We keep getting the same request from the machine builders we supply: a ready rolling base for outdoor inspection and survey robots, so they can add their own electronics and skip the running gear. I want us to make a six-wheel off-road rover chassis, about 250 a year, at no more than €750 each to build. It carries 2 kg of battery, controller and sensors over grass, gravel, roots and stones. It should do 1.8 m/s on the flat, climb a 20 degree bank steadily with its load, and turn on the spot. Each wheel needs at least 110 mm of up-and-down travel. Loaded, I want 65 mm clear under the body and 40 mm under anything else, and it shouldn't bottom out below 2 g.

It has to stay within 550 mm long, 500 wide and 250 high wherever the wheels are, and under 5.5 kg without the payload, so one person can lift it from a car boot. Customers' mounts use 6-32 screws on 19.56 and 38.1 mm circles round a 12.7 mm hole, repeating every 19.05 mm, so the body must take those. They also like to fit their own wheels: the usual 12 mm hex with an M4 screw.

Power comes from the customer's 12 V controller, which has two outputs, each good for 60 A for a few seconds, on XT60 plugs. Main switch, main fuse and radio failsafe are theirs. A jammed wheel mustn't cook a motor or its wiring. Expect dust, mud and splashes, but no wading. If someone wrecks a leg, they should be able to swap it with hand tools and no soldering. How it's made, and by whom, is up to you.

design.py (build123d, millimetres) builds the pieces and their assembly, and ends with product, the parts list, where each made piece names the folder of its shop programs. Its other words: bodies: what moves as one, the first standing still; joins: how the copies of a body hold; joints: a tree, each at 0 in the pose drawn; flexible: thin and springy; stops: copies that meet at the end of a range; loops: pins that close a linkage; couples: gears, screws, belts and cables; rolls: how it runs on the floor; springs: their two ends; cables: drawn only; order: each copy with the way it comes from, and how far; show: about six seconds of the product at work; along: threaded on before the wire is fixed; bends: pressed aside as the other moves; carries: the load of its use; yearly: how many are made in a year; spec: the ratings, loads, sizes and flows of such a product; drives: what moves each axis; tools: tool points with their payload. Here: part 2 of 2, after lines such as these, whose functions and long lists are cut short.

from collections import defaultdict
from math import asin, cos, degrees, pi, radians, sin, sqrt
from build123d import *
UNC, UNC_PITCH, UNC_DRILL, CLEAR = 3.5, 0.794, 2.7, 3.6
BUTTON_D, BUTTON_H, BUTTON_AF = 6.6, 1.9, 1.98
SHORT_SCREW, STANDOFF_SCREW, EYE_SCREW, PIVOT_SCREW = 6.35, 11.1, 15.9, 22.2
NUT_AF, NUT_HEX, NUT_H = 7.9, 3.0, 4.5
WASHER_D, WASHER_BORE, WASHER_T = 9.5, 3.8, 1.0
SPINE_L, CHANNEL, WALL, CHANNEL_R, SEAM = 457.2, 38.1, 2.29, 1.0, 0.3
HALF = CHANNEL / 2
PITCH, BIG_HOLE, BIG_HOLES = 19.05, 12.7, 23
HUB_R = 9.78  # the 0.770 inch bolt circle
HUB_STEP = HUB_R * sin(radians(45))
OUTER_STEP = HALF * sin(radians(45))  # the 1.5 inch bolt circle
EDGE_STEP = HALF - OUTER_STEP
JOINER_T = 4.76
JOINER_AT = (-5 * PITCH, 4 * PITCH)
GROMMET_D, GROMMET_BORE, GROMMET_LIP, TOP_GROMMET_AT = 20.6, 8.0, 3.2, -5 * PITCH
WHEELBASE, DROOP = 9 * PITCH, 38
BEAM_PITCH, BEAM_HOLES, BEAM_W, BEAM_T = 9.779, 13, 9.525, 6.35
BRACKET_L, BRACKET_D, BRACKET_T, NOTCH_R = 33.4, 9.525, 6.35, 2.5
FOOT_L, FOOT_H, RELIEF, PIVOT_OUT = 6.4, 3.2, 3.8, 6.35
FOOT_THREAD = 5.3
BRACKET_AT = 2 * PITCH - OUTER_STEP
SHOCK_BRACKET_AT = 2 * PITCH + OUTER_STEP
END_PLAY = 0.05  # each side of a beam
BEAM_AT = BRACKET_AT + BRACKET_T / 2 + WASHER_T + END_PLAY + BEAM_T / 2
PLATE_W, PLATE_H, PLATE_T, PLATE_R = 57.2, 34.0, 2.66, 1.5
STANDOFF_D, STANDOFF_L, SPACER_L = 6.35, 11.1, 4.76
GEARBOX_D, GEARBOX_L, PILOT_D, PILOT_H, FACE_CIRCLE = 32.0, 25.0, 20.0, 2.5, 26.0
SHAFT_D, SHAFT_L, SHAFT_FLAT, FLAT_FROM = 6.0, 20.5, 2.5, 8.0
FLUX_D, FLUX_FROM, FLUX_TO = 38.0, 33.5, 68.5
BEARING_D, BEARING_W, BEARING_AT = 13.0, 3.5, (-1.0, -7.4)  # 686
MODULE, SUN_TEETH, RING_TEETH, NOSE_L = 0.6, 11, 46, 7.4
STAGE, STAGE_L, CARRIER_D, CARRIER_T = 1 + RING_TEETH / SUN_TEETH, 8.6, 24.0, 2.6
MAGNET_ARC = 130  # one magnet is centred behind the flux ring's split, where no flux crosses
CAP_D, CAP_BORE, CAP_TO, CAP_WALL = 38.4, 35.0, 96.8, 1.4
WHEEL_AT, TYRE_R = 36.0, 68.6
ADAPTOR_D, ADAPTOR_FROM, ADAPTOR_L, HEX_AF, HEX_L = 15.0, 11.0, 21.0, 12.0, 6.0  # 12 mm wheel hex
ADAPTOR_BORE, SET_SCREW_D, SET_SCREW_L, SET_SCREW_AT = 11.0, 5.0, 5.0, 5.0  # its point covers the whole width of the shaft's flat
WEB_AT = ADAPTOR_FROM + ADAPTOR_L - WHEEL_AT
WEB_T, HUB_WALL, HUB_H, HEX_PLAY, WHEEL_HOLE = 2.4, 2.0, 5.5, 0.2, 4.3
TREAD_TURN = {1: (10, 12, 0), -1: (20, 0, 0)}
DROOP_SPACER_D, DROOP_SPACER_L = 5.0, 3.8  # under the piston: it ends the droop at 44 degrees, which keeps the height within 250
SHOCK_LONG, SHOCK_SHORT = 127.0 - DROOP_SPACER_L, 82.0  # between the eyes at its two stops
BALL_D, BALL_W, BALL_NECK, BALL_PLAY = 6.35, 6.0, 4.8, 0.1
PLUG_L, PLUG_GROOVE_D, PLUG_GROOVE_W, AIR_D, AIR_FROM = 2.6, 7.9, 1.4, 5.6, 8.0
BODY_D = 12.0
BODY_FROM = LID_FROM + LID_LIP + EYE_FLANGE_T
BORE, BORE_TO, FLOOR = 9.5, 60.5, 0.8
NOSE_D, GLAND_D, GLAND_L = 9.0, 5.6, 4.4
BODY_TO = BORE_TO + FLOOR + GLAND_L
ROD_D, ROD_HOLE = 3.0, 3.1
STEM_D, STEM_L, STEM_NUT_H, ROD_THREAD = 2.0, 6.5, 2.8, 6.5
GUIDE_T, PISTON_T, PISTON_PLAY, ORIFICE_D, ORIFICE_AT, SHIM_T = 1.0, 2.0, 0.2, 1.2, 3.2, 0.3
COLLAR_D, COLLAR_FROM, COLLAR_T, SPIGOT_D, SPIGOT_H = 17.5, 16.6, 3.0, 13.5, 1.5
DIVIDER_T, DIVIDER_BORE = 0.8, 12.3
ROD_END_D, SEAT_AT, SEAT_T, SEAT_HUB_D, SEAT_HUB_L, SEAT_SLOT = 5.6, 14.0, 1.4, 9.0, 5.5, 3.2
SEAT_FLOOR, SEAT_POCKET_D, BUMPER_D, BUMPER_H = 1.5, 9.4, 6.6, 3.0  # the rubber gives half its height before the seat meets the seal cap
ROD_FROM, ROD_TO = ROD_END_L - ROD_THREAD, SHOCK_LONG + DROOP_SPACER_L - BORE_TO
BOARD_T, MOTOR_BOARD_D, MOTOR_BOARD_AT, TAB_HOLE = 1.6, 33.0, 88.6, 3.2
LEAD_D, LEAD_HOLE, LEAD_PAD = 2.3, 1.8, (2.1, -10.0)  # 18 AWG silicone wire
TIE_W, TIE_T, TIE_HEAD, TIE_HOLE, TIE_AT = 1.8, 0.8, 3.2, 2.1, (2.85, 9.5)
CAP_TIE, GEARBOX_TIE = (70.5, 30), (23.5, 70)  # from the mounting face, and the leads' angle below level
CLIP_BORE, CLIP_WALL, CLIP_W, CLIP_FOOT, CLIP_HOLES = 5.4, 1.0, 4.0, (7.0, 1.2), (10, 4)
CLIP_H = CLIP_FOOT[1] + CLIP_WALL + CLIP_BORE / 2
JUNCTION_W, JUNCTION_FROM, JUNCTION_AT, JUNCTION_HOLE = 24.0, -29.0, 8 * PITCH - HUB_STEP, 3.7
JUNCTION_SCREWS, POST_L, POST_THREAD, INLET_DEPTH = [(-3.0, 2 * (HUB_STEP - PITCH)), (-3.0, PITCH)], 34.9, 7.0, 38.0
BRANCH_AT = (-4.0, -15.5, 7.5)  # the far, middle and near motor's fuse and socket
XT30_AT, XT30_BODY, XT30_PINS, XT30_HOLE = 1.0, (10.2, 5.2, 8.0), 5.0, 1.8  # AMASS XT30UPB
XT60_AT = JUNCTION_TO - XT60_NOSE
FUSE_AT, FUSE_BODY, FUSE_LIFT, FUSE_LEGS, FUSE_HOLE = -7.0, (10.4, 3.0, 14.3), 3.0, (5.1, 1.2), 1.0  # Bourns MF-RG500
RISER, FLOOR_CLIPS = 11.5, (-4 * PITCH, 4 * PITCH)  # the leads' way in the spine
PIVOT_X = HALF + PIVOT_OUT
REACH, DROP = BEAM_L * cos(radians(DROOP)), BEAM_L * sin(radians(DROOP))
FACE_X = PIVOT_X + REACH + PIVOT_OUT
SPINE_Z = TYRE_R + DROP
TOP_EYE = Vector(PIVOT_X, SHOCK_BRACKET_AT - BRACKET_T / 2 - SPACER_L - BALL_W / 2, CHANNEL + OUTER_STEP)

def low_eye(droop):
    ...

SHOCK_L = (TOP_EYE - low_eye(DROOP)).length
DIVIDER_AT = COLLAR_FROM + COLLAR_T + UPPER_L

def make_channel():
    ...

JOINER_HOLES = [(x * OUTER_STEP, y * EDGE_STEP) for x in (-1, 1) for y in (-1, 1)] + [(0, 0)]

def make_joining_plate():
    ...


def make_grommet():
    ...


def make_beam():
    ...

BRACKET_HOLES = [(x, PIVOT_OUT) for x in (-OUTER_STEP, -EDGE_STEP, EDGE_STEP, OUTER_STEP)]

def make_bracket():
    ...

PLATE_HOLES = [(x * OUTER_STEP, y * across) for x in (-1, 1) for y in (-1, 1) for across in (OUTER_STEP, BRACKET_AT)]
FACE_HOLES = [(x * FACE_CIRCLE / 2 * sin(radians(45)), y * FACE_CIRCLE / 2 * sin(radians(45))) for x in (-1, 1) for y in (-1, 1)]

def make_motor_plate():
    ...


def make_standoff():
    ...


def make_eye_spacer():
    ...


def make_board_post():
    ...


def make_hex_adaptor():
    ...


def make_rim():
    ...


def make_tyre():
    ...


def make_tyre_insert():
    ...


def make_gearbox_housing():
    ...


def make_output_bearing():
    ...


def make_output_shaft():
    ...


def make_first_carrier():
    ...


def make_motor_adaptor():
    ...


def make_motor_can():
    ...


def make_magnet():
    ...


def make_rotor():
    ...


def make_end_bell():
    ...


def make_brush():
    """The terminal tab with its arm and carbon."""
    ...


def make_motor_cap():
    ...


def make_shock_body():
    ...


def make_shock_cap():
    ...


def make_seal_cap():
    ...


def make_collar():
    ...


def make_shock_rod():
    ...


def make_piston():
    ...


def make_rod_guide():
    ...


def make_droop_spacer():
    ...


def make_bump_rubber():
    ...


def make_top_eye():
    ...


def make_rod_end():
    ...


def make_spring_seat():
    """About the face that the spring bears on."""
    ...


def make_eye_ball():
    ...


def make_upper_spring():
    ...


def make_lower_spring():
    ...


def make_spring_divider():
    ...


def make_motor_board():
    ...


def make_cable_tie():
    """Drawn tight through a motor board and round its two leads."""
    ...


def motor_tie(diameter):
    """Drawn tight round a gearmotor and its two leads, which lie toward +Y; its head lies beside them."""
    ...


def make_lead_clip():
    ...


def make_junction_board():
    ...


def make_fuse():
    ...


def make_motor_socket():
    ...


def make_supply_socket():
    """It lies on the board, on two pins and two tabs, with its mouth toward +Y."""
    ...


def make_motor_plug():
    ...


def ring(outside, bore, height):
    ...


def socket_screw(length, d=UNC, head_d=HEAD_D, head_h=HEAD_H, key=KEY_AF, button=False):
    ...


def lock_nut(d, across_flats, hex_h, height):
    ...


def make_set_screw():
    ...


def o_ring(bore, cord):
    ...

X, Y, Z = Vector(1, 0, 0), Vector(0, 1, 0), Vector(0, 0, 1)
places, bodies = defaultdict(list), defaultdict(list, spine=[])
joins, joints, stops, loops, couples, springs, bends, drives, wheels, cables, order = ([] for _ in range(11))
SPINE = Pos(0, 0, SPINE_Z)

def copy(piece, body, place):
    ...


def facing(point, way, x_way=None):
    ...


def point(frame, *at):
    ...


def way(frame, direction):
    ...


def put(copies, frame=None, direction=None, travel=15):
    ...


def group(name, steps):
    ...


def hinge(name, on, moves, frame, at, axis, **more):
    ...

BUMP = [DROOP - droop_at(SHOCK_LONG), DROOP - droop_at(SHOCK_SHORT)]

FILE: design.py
def side_frame(name, leg, end, sprung):
    """Two brackets, two beams and four pivots, on one side of a motor. The sprung one carries the shock's standoff, the front one the leads' clips."""
    carrier, label = f"{name} carrier", "sprung" if sprung else "free"
    ends = (("spine", PIVOT_X, 0, 1), (carrier, PIVOT_X + REACH, -DROP, -1))
    brackets = [copy("Bracket", body, leg * facing((x - out * PIVOT_OUT, end * BRACKET_AT, z), -end * Y, -end * out * Z)) for body, x, z, out in ends]
    pivots = [(body, x, z + level * OUTER_STEP) for body, x, z, _ in ends for level in (-1, 1)]
    row = lambda piece, y, look: [copy(piece, body, leg * facing((x, end * y, z), look * end * Y, Z)) for body, x, z in pivots]
    outer = BEAM_AT + BEAM_T / 2 + END_PLAY
    beams = []
    for level, height in (("lower", -OUTER_STEP), ("upper", OUTER_STEP)):
        body, main = f"{name} {level} {label} beam", sprung and level == "lower"
        beams.append(copy("Beam", body, leg * Pos(PIVOT_X, end * BEAM_AT, height) * Rot(0, DROOP, 0) * Rot(90, 0, 0)))
        hinge(f"{name} leg" if main else f"{body} pivot", "spine", body, leg, (PIVOT_X, end * BEAM_AT, height), -Y, range=BUMP, lifted=True)
        knee = (PIVOT_X + REACH, end * BEAM_AT, height - DROP)
        if main:
            hinge(f"{name} carrier pivot", body, carrier, leg, knee, Y, range=BUMP, lifted=True)
        else:
            loops.append({"between": [body, carrier], "at": point(leg, knee), "axis": way(leg, Y)})
    steps = [put(beams), put(row("Pivot washer", BRACKET_AT + BRACKET_T / 2, 1), leg, -end * Y), put(brackets, leg, -end * Y),
             put(row("Pivot screw", BRACKET_AT - BRACKET_T / 2, -1), leg, -end * Y, 30),
             put(row("Pivot washer", outer, 1), leg, end * Y), put(row("Pivot nut", outer + WASHER_T, 1), leg, end * Y)]
    if sprung:
        eye, body = low_eye(DROOP), f"{name} lower sprung beam"
        steps += [put(copy("Standoff", body, leg * facing((eye.X, end * (BEAM_AT + BEAM_T / 2), eye.Z), end * Y)), leg, end * Y),
                  put(copy("Standoff screw", body, leg * facing((eye.X, end * (BEAM_AT - BEAM_T / 2), eye.Z), -end * Y)), leg, -end * Y)]
    if way(leg, end * Y)[1] < 0:
        inner = leg * Pos(PIVOT_X, end * (BEAM_AT - BEAM_T / 2), -OUTER_STEP) * Rot(0, DROOP, 0)
        clips = [copy("Lead clip", f"{name} lower {label} beam", inner * facing((n * BEAM_PITCH, 0, 0), -end * Y, X)) for n in CLIP_HOLES]
        joins.extend([clip, beams[0], "press"] for clip in clips)
        steps.append(put(clips, leg, -end * Y))
    return group(f"{name} {label} side", steps)


def wheel_drive(name, axle):
    """The gearmotor on its plate, with board, cap and hex adaptor."""
    carrier, wheel, stage, rotor = (f"{name} {part}" for part in ("carrier", "wheel", "first stage", "rotor"))
    housing, can = copy("Gearbox housing", carrier, axle), copy("Motor can", carrier, axle)
    shaft, planets, armature = copy("Output shaft", wheel, axle), copy("First carrier", stage, axle), copy("Rotor", rotor, axle)
    brushes = [copy("Brush", carrier, axle * Rot(0, 0, turn)) for turn in (0, 180)]
    unit = [housing, can, shaft, planets, armature, *brushes, copy("Motor adaptor", carrier, axle), copy("End bell", carrier, axle),
            *[copy("Output bearing", carrier, axle * Pos(0, 0, z)) for z in BEARING_AT], *[copy("Magnet", carrier, axle * Rot(0, 0, pole - MAGNET_ARC / 2)) for pole in (0, 180)]]
    rear = axle * Pos(0, 0, -MOTOR_BOARD_AT) * Rot(0, 180, 0)
    board, tie = copy("Motor board", carrier, rear), copy("Cable tie", carrier, rear * Pos(0, TIE_AT[1]))
    cap = copy("Motor cap", carrier, axle * Pos(0, 0, -FLUX_TO) * Rot(0, 180, 0))
    straps = [copy(piece, carrier, axle * Pos(0, 0, -back) * Rot(0, 0, way(axle, X)[2] * angle)) for piece, (back, angle) in (("Cap tie", CAP_TIE), ("Gearbox tie", GEARBOX_TIE))]
    joins.extend([[cap, can, "press"], [tie, board, "tie"], [straps[0], cap, "tie"], [straps[1], housing, "tie"], *[[board, brush, "solder"] for brush in brushes]])
    for body in (wheel, stage, rotor):
        hinge(body, carrier, body, axle, (0, 0, 0), axle_way(axle))
    couples.extend([{"follows": stage, "drive": wheel, "ratio": STAGE, "between": [planets, shaft], "unit": True},
                    {"follows": rotor, "drive": stage, "ratio": STAGE, "between": [armature, planets], "unit": True}])
    drives.append({"joint": wheel, "by": [can, armature], "rated": 0.4, "peak": 2.9, "speed": 313 * 6, "brake": False})
    return group(f"{name} drive", [
        put(unit), put(group(f"{name} terminal board", [put(board), put(tie) | {"in_place": "tied"}]), axle, -Z), put(cap, axle, -Z, 35),
        put(straps) | {"in_place": "tied"}, put(copy("Motor plate", carrier, axle), axle, Z, 25),
        put([copy("Motor screw", carrier, axle * Pos(x, y, PLATE_T)) for x, y in FACE_HOLES], axle, Z),
        put(copy("Hex adaptor", wheel, axle * Pos(0, 0, ADAPTOR_FROM)), axle, Z),
        put(copy("Set screw", wheel, axle * facing((SHAFT_FLAT + SET_SCREW_L, 0, ADAPTOR_FROM + SET_SCREW_AT), X)), axle, X)])


def axle_way(axle):
    """All wheels count their turns about +X."""
    return Z * way(axle, Z)[0]


def tyre_and_rim(name, hub, turn):
    body = f"{name} wheel"
    tyre, foam, rim = copy("Tyre", body, hub * Rot(0, 0, turn)), copy("Tyre insert", body, hub), copy("Rim", body, hub)
    joins.append([tyre, rim, "glue"])
    wheels.append([body, tyre])
    return group(f"{name} tyre", [put(rim), put(foam, hub, Z, 60), put(tyre, hub, Z, 60)])


def shock(name, leg, end):
    """A coil-over oil shock. Returns the steps that fit it between its bracket and its standoff."""
    top, low = [Vector(v.X, end * v.Y, v.Z) for v in (TOP_EYE, low_eye(DROOP))]
    head = leg * facing(top, top - low, Y.cross(top - low))
    foot = head * Pos(0, 0, -SHOCK_L)
    body, rod, beam = f"{name} shock body", f"{name} shock rod", f"{name} lower sprung beam"
    upper = lambda piece, depth=0: copy(piece, body, head * Pos(0, 0, -depth))
    lower = lambda piece, height=0: copy(piece, rod, foot * Pos(0, 0, height))
    gland = BODY_TO - GLAND_L / 2
    tube, seal_cap, shim, bumper = upper("Shock body"), upper("Seal cap"), lower("Piston washer", ROD_TO), lower("Bump rubber", SEAT_AT)
    spacer = lower("Droop spacer", ROD_TO - DROOP_SPACER_L)
    damper = [tube, seal_cap, shim, spacer, bumper, upper("Top eye"), upper("Shock cap"), upper("Cap seal", BODY_FROM + PLUG_L / 2),
              upper("Collar", COLLAR_FROM), upper("Collar ring", COLLAR_FROM + COLLAR_T / 2),
              upper("Rod guide", gland + GUIDE_T / 2), *[upper("Rod seal", gland + side * (GLAND_L + GUIDE_T) / 4) for side in (-1, 1)],
              lower("Shock rod"), lower("Rod end"), lower("Piston", ROD_TO + SHIM_T), lower("Piston washer", ROD_TO + SHIM_T + PISTON_T), lower("Piston nut", ROD_TO + 2 * SHIM_T + PISTON_T),
              *[copy("Eye ball", on, leg * facing(at, Y)) for on, at in (("spine", top), (beam, low))]]
    bends.append([bumper, seal_cap])
    spring, seat, divider = lower("Lower spring", SEAT_AT), lower("Spring seat", SEAT_AT), upper("Spring divider", DIVIDER_AT)
    lift = Z * (SEAT_HUB_L - SEAT_FLOOR + 0.5)  # spring and rubber are pushed up the rod, and the seat slides in by its slot
    unit = group(f"{name} shock", [
        put(damper), put(upper("Upper spring", DIVIDER_AT), head, -Z, 120), put(divider, head, -Z, 90), put(spring, head, -Z, 80),
        put(seat) | {"path": [way(head, lift), way(head, X * COLLAR_D)], "aside": {bumper: way(head, lift + Z * 2 * SPIGOT_H)}}])
    joints.extend([
        {"name": f"{name} shock eye", "type": "ball", "on": "spine", "moves": body, "at": point(leg, top), "axis": way(head, Y)},
        {"name": f"{name} shock", "type": "slide", "on": body, "moves": rod, "at": point(head, 0, 0, -gland), "axis": way(head, Z), "range": [SHOCK_L - SHOCK_LONG, SHOCK_L - SHOCK_SHORT]}])
    loops.append({"type": "ball", "between": [rod, beam], "at": point(leg, low), "axis": way(leg, Y)})
    next(joint for joint in joints if joint["name"] == f"{name} leg")["holds_by"] = [spring, divider]
    stops.extend({"joint": f"{name} leg", "at": at, "between": pair} for at, pair in zip(BUMP, ([spacer, tube], [seat, seal_cap])))
    springs.append({"copy": spring, "from": [rod, point(foot, 0, 0, SEAT_AT)], "to": [body, point(head, 0, 0, -DIVIDER_AT - DIVIDER_T)]})
    ball_face = end * Y * BALL_W / 2
    return [put(unit, leg, X, 60), put(copy("Standoff screw", beam, leg * facing(low + ball_face, end * Y)), leg, end * Y),
            put(copy("Eye spacer", "spine", leg * facing(top + ball_face, end * Y)), leg, Z),
            put(copy("Eye screw", "spine", leg * facing(top - ball_face, -end * Y)), leg, -end * Y, 20)]


def wall_screws(leg, y, z):
    """Two screws from inside the channel into a bracket's feet. A straight ball-end driver, 18 degrees off the axis, reaches each through the nearest large hole of the far wall, or over its lip."""
    return [copy("Short screw", "spine", leg * facing((HALF - WALL, y, z + level * OUTER_STEP), -X)) for level in (-1, 1)]


JUNCTION_X, JUNCTION_Z = -HUB_STEP - JUNCTION_SCREWS[0][0], WALL - HALF + POST_L


def junction(side):
    """The board that feeds one side's three motors, each through a self-resetting fuse, so that it needs no service. It stands by the other wall,
    and its supply socket faces the spine's open end. The motors are plugged in from above, before the upper channel goes on.."""
    frame = SPINE * Rot(0, 0, 90 - 90 * side) * Pos(JUNCTION_X, JUNCTION_AT, JUNCTION_Z)
    branches = lambda piece, x, z: [copy(piece, "spine", frame * Pos(x, y, z) * Rot(0, 0, 90)) for y in BRANCH_AT]
    at_screws = lambda piece, place: [copy(piece, "spine", frame * Pos(at) * place) for at in JUNCTION_SCREWS]
    board, sockets, plugs = copy("Junction board", "spine", frame), branches("Motor socket", XT30_AT, BOARD_T), branches("Motor plug", XT30_AT, BOARD_T + XT30_BODY[2])
    soldered = sockets + branches("Fuse", FUSE_AT, BOARD_T) + [copy("Supply socket", "spine", frame * Pos(0, XT60_AT, BOARD_T))]
    joins.extend([part, board, "solder"] for part in soldered)
    joins.extend([*pair, "press"] for pair in zip(plugs, sockets))  # sprung contacts hold them, and they pull out by hand
    clips = [copy("Lead clip", "spine", SPINE * facing((side * HUB_R, y, WALL - HALF), Z, Y)) for y in FLOOR_CLIPS]
    joins.extend([clip, lower_channel, "press"] for clip in clips)
    unit = group(f"junction board {'right' if side > 0 else 'left'}", [
        put(board), put(soldered, frame, Z), put(at_screws("Board post", Pos(0, 0, -POST_L)), frame, -Z), put(at_screws("Short screw", Pos(0, 0, BOARD_T)), frame, Z, 30)])
    return [put(clips, frame, Z, 45), put(unit, frame, Z, 45), put(at_screws("Plate screw", facing((0, 0, -POST_L - WALL), -Z)), frame, -Z), put(plugs, frame, Z, 20)]


def spine_way(place):
    """From the grommet of the far, middle or near motor to the foot of its rise: (point, heading, the way from one wire to the other), toward the board's end of the spine."""
    entry, foot, floor = (place - 1) * WHEELBASE, JUNCTION_AT + BRANCH_AT[place], WALL - HALF + CLIP_H
    far = [((HUB_STEP, entry, 0), -X, Z), ((-0.5, entry + 7.5, 0), Y, Z), ((-0.5, entry + 48, -6), Y - Z / 4, Z),
           *[((HUB_R, y + edge * CLIP_W, floor), Y, Z) for y in FLOOR_CLIPS for edge in (-1, 1)], ((RISER, foot - 14, floor), Y, Z), ((RISER, foot, floor + 14), Z, -Y)]
    middle = [((5, entry + 10, 0), Y, Z), ((RISER, entry + 45, 0), Y, Z), ((RISER, foot - 12, 0), Y, Z), ((RISER, foot, 12), Z, -Y)]
    near = [((6, entry - 9, 2), Z * 0.6 - Y, Z + Y * 0.6), ((RISER - 1, foot + 1, 17), Z + X / 4 - Y / 4, Y)]
    return [((HALF + 6, entry, 0), -X, Z), ((HALF - 4, entry, 0), -X, Z), *(far, middle, near)[place]]


def leads(name, side, station, sprung_end):
    """A motor's two wires: through their tie, out of the cap, along the gearmotor under two more ties, up a lower beam in two clips, and through the spine to their plug.
    The grommet is threaded on them before the plug is soldered. The plug, 11.4 across its corners, goes through the bare hole, and the grommet is set after it.."""
    y0, carrier, place = (station - 1) * WHEELBASE, f"{name} carrier", 1 + side * (station - 1)
    beam, spine = f"{name} lower {'sprung' if sprung_end < 0 else 'free'} beam", SPINE * Rot(0, 0, 90 - 90 * side)
    plug = Vector(JUNCTION_X + XT30_AT, JUNCTION_AT + BRANCH_AT[place], JUNCTION_Z + BOARD_T + 2 * XT30_BODY[2])
    c, s, arch = cos(radians(DROOP)), sin(radians(DROOP)), (RISER - plug.X) / 2
    pad_x, beam_y = FACE_X - MOTOR_BOARD_AT - BOARD_T - LEAD_D * 0.55, BEAM_T / 2 + CLIP_H - BEAM_AT
    at = lambda body, x, y, z, *d: [body, [side * x, y0 + y, SPINE_Z + z], [side * d[0], d[1], d[2]]]
    inside = lambda spot, heading: ["spine", point(spine, spot), way(spine, heading)]
    for pole, colour in ((1, "#5a1010 rubber"), (-1, "black rubber")):
        apart, pin = pole * LEAD_D * 0.55, plug + Y * pole * XT30_PINS / 2
        lift, stack = -side * apart, apart if place == 2 else -apart
        by_motor = lambda x, y, z, *d: at(carrier, x, y, z - DROP, *d)
        on_beam = lambda t: at(beam, PIVOT_X + t * c + lift * s, beam_y, lift * c - t * s - OUTER_STEP, -c, 0, s)

        def on_motor(back, angle, diameter, slant=0):
            r, down = diameter / 2 + LEAD_D * 0.55, radians(angle)
            return by_motor(FACE_X - back, r * cos(down) + lift * sin(down), lift * cos(down) - r * sin(down), 1, -slant * sin(down), -slant * cos(down))

        cables.append({"d": LEAD_D, "finish": colour, "through": [
            by_motor(pad_x, LEAD_PAD[1], -side * pole * LEAD_PAD[0], 0, 1, 0), by_motor(pad_x, TIE_AT[1] - TIE_W, lift, 0, 1, 0), by_motor(pad_x, 14.5, lift, 0, 1, 0),
            by_motor(pad_x + 8, 22.5, lift - 4, 1, -0.1, -0.6), on_motor(*CAP_TIE, CAP_D),
            on_motor((FLUX_FROM + FLUX_TO) / 2, (CAP_TIE[1] + GEARBOX_TIE[1]) / 2, FLUX_D + 0.5, 0.5), on_motor(FLUX_FROM + 2, GEARBOX_TIE[1], FLUX_D + 1), on_motor(*GEARBOX_TIE, GEARBOX_D),
            by_motor(FACE_X - 13 + lift, -4.5, -17, 0.2, -1, 0.35), by_motor(FACE_X - 14 + lift, -16.5, -10.8, -0.1, -0.8, 0.35),
            *[on_beam(n * BEAM_PITCH + edge * CLIP_W / 2) for n in CLIP_HOLES for edge in (1, -1)],
            at("spine", HALF + 21 + lift * 0.7, beam_y / 2 + lift * 0.7, -13, -0.5, 0.6, 0.6),
            *[inside(Vector(spot) + across.normalized() * stack, heading) for spot, heading, across in spine_way(place)],
            inside(pin + X * 2 * arch, Z), inside(pin + (X + Z) * arch, -X), inside(pin, -Z)]})


def grommet(channel, place):
    """Pinched and set in at a slant, hooked by its groove on one edge of the hole, and worked down flat."""
    joins.append([name := copy("Grommet", "spine", place), channel, "snap"])
    return put(name, place, (Z - X).normalized(), 25) | {"turn": {"at": point(place, BIG_HOLE / 2, 0, 0), "axis": way(place, Y), "angle": 45}}


lower_channel = copy("Channel", "spine", SPINE * Rot(0, 0, 90))
upper_channel = copy("Channel", "spine", SPINE * Pos(0, 0, CHANNEL) * Rot(0, 0, 90) * Rot(180, 0, 0))
lower_steps = [put(lower_channel)]
upper_steps = [put(upper_channel), grommet(upper_channel, SPINE * Pos(0, TOP_GROMMET_AT, CHANNEL + HALF - WALL / 2))]
leg_steps, grommet_steps, seam_steps, shock_steps, LEGS = [], [], [], [], []
for side, hand in ((1, "right"), (-1, "left")):
    for y in JOINER_AT:
        seam = SPINE * facing((side * (HALF - WALL), y, HALF), -side * X, Y)
        screws = lambda level: put([copy("Short screw", "spine", SPINE * facing((side * HALF, y + n * OUTER_STEP, HALF + level * EDGE_STEP), side * X)) for n in (-1, 1)], SPINE, side * X)
        lower_steps += [put(copy("Joining plate", "spine", seam), SPINE, Z), screws(-1)]
        seam_steps.append(screws(1))
    for station, (row, shock_end) in enumerate((("front", 1), ("middle", -1), ("rear", -1))):
        name, end = f"{hand} {row}", side * shock_end
        leg = SPINE * Pos(0, (station - 1) * WHEELBASE, 0) * Rot(0, 0, 90 - 90 * side)
        axle = leg * facing((FACE_X, 0, -DROP), X, -side * Z)
        hub = axle * Pos(0, 0, WHEEL_AT)
        frames = [side_frame(name, leg, end, True), side_frame(name, leg, -end, False)]
        whole = group(f"{name} leg", [
            put(wheel_drive(name, axle)), put(frames[0], leg, end * Y), put(frames[1], leg, -end * Y),
            put([copy("Plate screw", f"{name} carrier", axle * Pos(x, y, PLATE_T)) for x, y in PLATE_HOLES if abs(y) == BRACKET_AT], axle, Z),
            put(tyre_and_rim(name, hub, side * TREAD_TURN[side][station]), axle, Z, 35),
            put(copy("Wheel washer", f"{name} wheel", hub * Pos(0, 0, WEB_AT + WEB_T)), axle, Z, 35),
            put(copy("Wheel screw", f"{name} wheel", hub * Pos(0, 0, WEB_AT + WEB_T + 0.8)), axle, Z, 45)])
        grommet_steps.append(grommet(lower_channel, leg * facing((HALF - WALL / 2, 0, 0), X, -Z)))
        leg_steps += [put(whole, leg, X, 30), put(wall_screws(leg, -BRACKET_AT, 0) + wall_screws(leg, BRACKET_AT, 0), leg, -X, 8)]
        upper_steps += [put(copy("Bracket", "spine", leg * facing((HALF, end * SHOCK_BRACKET_AT, CHANNEL), -end * Y, -end * Z)), leg, X),
                        put(wall_screws(leg, end * SHOCK_BRACKET_AT, CHANNEL), leg, -X, 8)]
        shock_steps += shock(name, leg, end)
        leads(name, side, station, shock_end)
        LEGS.append(name)
board_steps = junction(-1) + junction(1)
lid = group("upper channel", upper_steps)
order += lower_steps + leg_steps + board_steps + grommet_steps + [put(lid, SPINE, Z, 40)] + seam_steps + shock_steps

if __name__ == "__main__":
    def copies(piece, shape):
        return [place * shape for place in places[piece]]

    assembly = Compound(children=[
        *copies("Channel", make_channel()),  # Channel
        *copies("Joining plate", make_joining_plate()),  # Joining plate
        *copies("Grommet", make_grommet()),  # Grommet
        *copies("Bracket", make_bracket()),  # Bracket
        *copies("Beam", make_beam()),  # Beam
        *copies("Motor plate", make_motor_plate()),  # Motor plate
        *copies("Standoff", make_standoff()),  # Standoff
        *copies("Eye spacer", make_eye_spacer()),  # Eye spacer
        *copies("Board post", make_board_post()),  # Board post
        *copies("Hex adaptor", make_hex_adaptor()),  # Hex adaptor
        *copies("Rim", make_rim()),  # Rim
        *copies("Tyre", make_tyre()),  # Tyre
        *copies("Tyre insert", make_tyre_insert()),  # Tyre insert
        *copies("Gearbox housing", make_gearbox_housing()),  # Gearbox housing
        *copies("Output bearing", make_output_bearing()),  # Output bearing
        *copies("Output shaft", make_output_shaft()),  # Output shaft
        *copies("First carrier", make_first_carrier()),  # First carrier
        *copies("Motor adaptor", make_motor_adaptor()),  # Motor adaptor
        *copies("Motor can", make_motor_can()),  # Motor can
        *copies("Magnet", make_magnet()),  # Magnet
        *copies("Rotor", make_rotor()),  # Rotor
        *copies("End bell", make_end_bell()),  # End bell
        *copies("Brush", make_brush()),  # Brush
        *copies("Motor cap", make_motor_cap()),  # Motor cap
        *copies("Shock body", make_shock_body()),  # Shock body
        *copies("Shock cap", make_shock_cap()),  # Shock cap
        *copies("Seal cap", make_seal_cap()),  # Seal cap
        *copies("Collar", make_collar()),  # Collar
        *copies("Shock rod", make_shock_rod()),  # Shock rod
        *copies("Piston", make_piston()),  # Piston
        *copies("Rod guide", make_rod_guide()),  # Rod guide
        *copies("Droop spacer", make_droop_spacer()),  # Droop spacer
        *copies("Bump rubber", make_bump_rubber()),  # Bump rubber
        *copies("Top eye", make_top_eye()),  # Top eye
        *copies("Rod end", make_rod_end()),  # Rod end
        *copies("Spring seat", make_spring_seat()),  # Spring seat
        *copies("Eye ball", make_eye_ball()),  # Eye ball
        *copies("Upper spring", make_upper_spring()),  # Upper spring
        *copies("Lower spring", make_lower_spring()),  # Lower spring
        *copies("Spring divider", make_spring_divider()),  # Spring divider
        *copies("Motor board", make_motor_board()),  # Motor board
        *copies("Junction board", make_junction_board()),  # Junction board
        *copies("Motor socket", make_motor_socket()),  # Motor socket
        *copies("Supply socket", make_supply_socket()),  # Supply socket
        *copies("Motor plug", make_motor_plug()),  # Motor plug
        *copies("Fuse", make_fuse()),  # Fuse
        *copies("Cable tie", make_cable_tie()),  # Cable tie
        *copies("Cap tie", motor_tie(CAP_D)),  # Cap tie
        *copies("Gearbox tie", motor_tie(GEARBOX_D)),  # Gearbox tie
        *copies("Lead clip", make_lead_clip()),  # Lead clip
        *copies("Short screw", socket_screw(SHORT_SCREW)),  # Short screw
        *copies("Standoff screw", socket_screw(STANDOFF_SCREW)),  # Standoff screw
        *copies("Eye screw", socket_screw(EYE_SCREW)),  # Eye screw
        *copies("Pivot screw", socket_screw(PIVOT_SCREW)),  # Pivot screw
        *copies("Plate screw", socket_screw(SHORT_SCREW, UNC, BUTTON_D, BUTTON_H, BUTTON_AF, button=True)),  # Plate screw
        *copies("Pivot nut", lock_nut(UNC, NUT_AF, NUT_HEX, NUT_H)),  # Pivot nut
        *copies("Pivot washer", ring(WASHER_D, WASHER_BORE, WASHER_T)),  # Pivot washer
        *copies("Motor screw", socket_screw(8, 3, 5.7, 1.65, 2, button=True)),  # Motor screw
        *copies("Wheel screw", socket_screw(12, 4, 7, 4, 3)),  # Wheel screw
        *copies("Wheel washer", ring(9, 4.3, 0.8)),  # Wheel washer
        *copies("Set screw", make_set_screw()),  # Set screw
        *copies("Piston nut", lock_nut(STEM_D, 4, 2, STEM_NUT_H)),  # Piston nut
        *copies("Piston washer", ring(5, 2.2, SHIM_T)),  # Piston washer
        *copies("Rod seal", o_ring(ROD_D, 1.5)),  # Rod seal
        *copies("Cap seal", o_ring((BORE + PLUG_GROOVE_D) / 2 - 1, 1)),  # Cap seal
        *copies("Collar ring", o_ring(BODY_D, 1)),  # Collar ring
    ])


def thread(male, d, pitch, start, end):
    return {"male": male, "d": d, "pitch": pitch, "from": list(start), "to": list(end)}


def axial(male, d, pitch, z0, z1, at=(0, 0)):
    return thread(male, d, pitch, (*at, z0), (*at, z1))


def made(name, material, finish, *threads):
    return {name: {"folder": name.lower().replace(" ", "_"), "material": material, "finish": finish} | ({"threads": list(threads)} if threads else {})}


def unc_screw(head, inches, length):
    return {"bought": f"{head} head cap screw 6-32 x {inches}, alloy steel", "material": "alloy steel 42CrMo4", "finish": "zinc steel", "threads": [axial(True, UNC, UNC_PITCH, 0, -length)]}


def gearmotor(finish, grams, material="steel C45", **more):
    return {"bought": "DC motor with planetary gearbox 32 mm 27:1, brushed, 12 V, 313 rpm, 2.9 N m and 20 A stalled", "material": material, "finish": finish, "grams": grams, **more}


def oil_shock(material, finish):
    return {"bought": "oil shock absorber for model cars, 127 between eyes, 45 stroke, threaded aluminium body, with a 3.8 spacer fitted under its piston", "material": material, "finish": finish}


def drive_on(distance, *raised):
    return {"move": {"roll": distance} | {f"{leg} leg": 45 * any(word in leg for word in raised) for leg in LEGS}, "seconds": 1}


PAYLOAD = 2.0  # kg of battery, controller and sensors, an estimate
ALLOY, SILVER, NYLON, BLACK, NATURAL = "aluminium 6061-T6", "aluminium", "PA6", "#141416 plastic", "#c8c8c4 plastic"
product = {
    "name": "Six-wheel off-road rover chassis",
    "yearly": 250,
    "pieces": {
        **made("Channel", ALLOY, SILVER),
        **made("Joining plate", ALLOY, SILVER, *[axial(False, UNC, UNC_PITCH, 0, JOINER_T, at) for at in JOINER_HOLES]),
        **made("Bracket", ALLOY, SILVER, *[axial(False, UNC, UNC_PITCH, -BRACKET_T / 2, BRACKET_T / 2 - RELIEF * (abs(at[0]) < OUTER_STEP), at) for at in BRACKET_HOLES],
               *[thread(False, UNC, UNC_PITCH, (x, 0, 0), (x, FOOT_THREAD, 0)) for x in (-OUTER_STEP, OUTER_STEP)]),
        **made("Beam", ALLOY, SILVER),
        **made("Motor plate", ALLOY, SILVER),
        **made("Standoff", ALLOY, SILVER, axial(False, UNC, UNC_PITCH, 0, STANDOFF_L)),
        **made("Eye spacer", ALLOY, SILVER),
        **made("Board post", ALLOY, SILVER, axial(False, UNC, UNC_PITCH, 0, POST_THREAD), axial(False, UNC, UNC_PITCH, POST_L, POST_L - POST_THREAD)),
        **made("Hex adaptor", ALLOY, SILVER),
        **made("Rim", NYLON, "#0c0c0e plastic"),
        **made("Tyre", "rubber NR", "black rubber"),
        **made("Tyre insert", "foam", "grey foam"),
        **made("Motor cap", "TPE", "#0c0c0e plastic"),
        **made("Upper spring", "spring steel", "blackened steel"),
        **made("Lower spring", "spring steel", "blackened steel"),
        **made("Spring divider", "acetal (POM)", BLACK),
        **made("Motor board", "FR4", "#1c3a8c plastic"),
        **made("Junction board", "FR4", BLACK),
        "Gearbox housing": gearmotor("zinc steel", 70, threads=[axial(False, 3, 0.5, 0, 1 - NOSE_L, at) for at in FACE_HOLES]),
        "Output bearing": gearmotor("steel", 2),
        "Output shaft": gearmotor("steel", 23),
        "First carrier": gearmotor("brass", 17),
        "Motor adaptor": gearmotor("#9a9da1 paint", 22),
        "Motor can": gearmotor("zinc steel", 78),
        "Magnet": gearmotor("dark grey paint", 22),
        "Rotor": gearmotor("copper", 74),
        "End bell": gearmotor("#1c3a8c plastic", 6, NYLON),
        "Brush": gearmotor("brass", 1, "brass C260"),
        **dict.fromkeys(("Shock body", "Shock cap", "Seal cap", "Collar"), oil_shock(ALLOY, SILVER)),
        **dict.fromkeys(("Shock rod", "Piston washer", "Piston nut", "Eye ball"), oil_shock("stainless steel 303", "stainless steel")),
        **dict.fromkeys(("Piston", "Rod guide", "Droop spacer"), oil_shock("acetal (POM)", "white plastic")),
        **dict.fromkeys(("Top eye", "Rod end", "Spring seat"), oil_shock(NYLON, BLACK)),
        **dict.fromkeys(("Cap seal", "Rod seal", "Collar ring", "Bump rubber"), oil_shock("rubber NBR", "black rubber")),
        "Grommet": {"bought": "rubber grommet for a 1/2 inch hole", "material": "rubber EPDM", "finish": "black rubber", "grams": 2},
        "Motor socket": {"bought": "XT30UPB board socket, 2 poles, 30 A peak", "material": NYLON, "finish": BLACK, "grams": 1},
        "Supply socket": {"bought": "XT60PW right-angle board socket, 2 poles, 60 A peak", "material": NYLON, "finish": BLACK, "grams": 3},
        "Motor plug": {"bought": "XT30U cable plug, 2 poles, 30 A peak", "material": NYLON, "finish": BLACK, "grams": 1},
        "Fuse": {"bought": "self-resetting PTC fuse MF-RG500, holds 5 A, trips at 8.5 A, 16 V", "material": NYLON, "finish": "#8c7c48 plastic", "grams": 1},
        "Cable tie": {"bought": "cable tie 71 x 1.8", "material": NYLON, "finish": BLACK, "flexible": True},
        "Cap tie": {"bought": "cable tie 160 x 2.5", "material": NYLON, "finish": BLACK, "flexible": True},
        "Gearbox tie": {"bought": "cable tie 140 x 2.5", "material": NYLON, "finish": NATURAL, "flexible": True},
        "Lead clip": {"bought": "push-in wire clip for a 3.6 hole and a 5 mm bundle", "material": NYLON, "finish": NATURAL, "flexible": True},
        "Short screw": unc_screw("socket", "1/4", SHORT_SCREW),
        "Standoff screw": unc_screw("socket", "7/16", STANDOFF_SCREW),
        "Eye screw": unc_screw("socket", "5/8", EYE_SCREW),
        "Pivot screw": unc_screw("socket", "7/8", PIVOT_SCREW),
        "Plate screw": unc_screw("button", "1/4", SHORT_SCREW),
        "Pivot nut": {"bought": "nylon-insert lock nut 6-32", "material": "cold-heading steel C10C", "finish": "zinc steel", "threads": [axial(False, UNC, UNC_PITCH, 0, NUT_H)]},
        "Pivot washer": {"bought": "flat washer No. 6", "material": "steel DC01", "finish": "zinc steel"},
        "Motor screw": {"bought": "ISO7380 M3x8", "finish": "zinc steel"},
        "Wheel screw": {"bought": "ISO4762 M4x12", "finish": "zinc steel"},
        "Wheel washer": {"bought": "ISO7089 M4"},
        "Set screw": {"bought": "ISO4026 M5x5"},
    },
    "bodies": dict(bodies),
    "joins": joins,
    "joints": joints,
    "stops": stops,
    "loops": loops,
    "couples": couples,
    "springs": springs,
    "bends": bends,
    "drives": drives,
    "rolls": {"along": [0, -1, 0], "wheels": wheels},
    # One 12 V rail a side, 60 A for the seconds that three stalled motors take to trip, from one channel of the owner's dual H-bridge, at the XT60 socket in an open end of the spine:
    # the left side's in front, the right side's behind. The top grommet is for the owner's sensor and signal leads.
    # Battery, main fuse, main switch and the stop on loss of signal belong to that controller, which the kit leaves out; it also brakes, by shorting the motors.
    # Each motor, 0.5 A free, 3.2 A at its rated torque and 20 A stalled: a PTC fuse, an XT30 plug and two 18 AWG silicone leads to its motor board.
    # The fuse holds 5 A, passes a start, cuts a stall off within about 6 s, and resets when the drive is taken off.
    # No brakes, encoders or sensors.
    "cables": cables,
    "order": order,
    "tools": [{"on": upper_channel, "at": point(SPINE, 0, 0, CHANNEL + HALF), "payload_kg": PAYLOAD}],
    "carries": [{"on": [upper_channel], "newtons": round(PAYLOAD * 9.81)}],
    "show": [drive_on(150, "front"), drive_on(320, "middle"), drive_on(490, "rear"), drive_on(660, "right front", "left rear"), drive_on(830, "left front", "right middle"), drive_on(1000)],
    "spec": {"size": [480, 380, 200], "grams": 4400, "volts": 12},
}
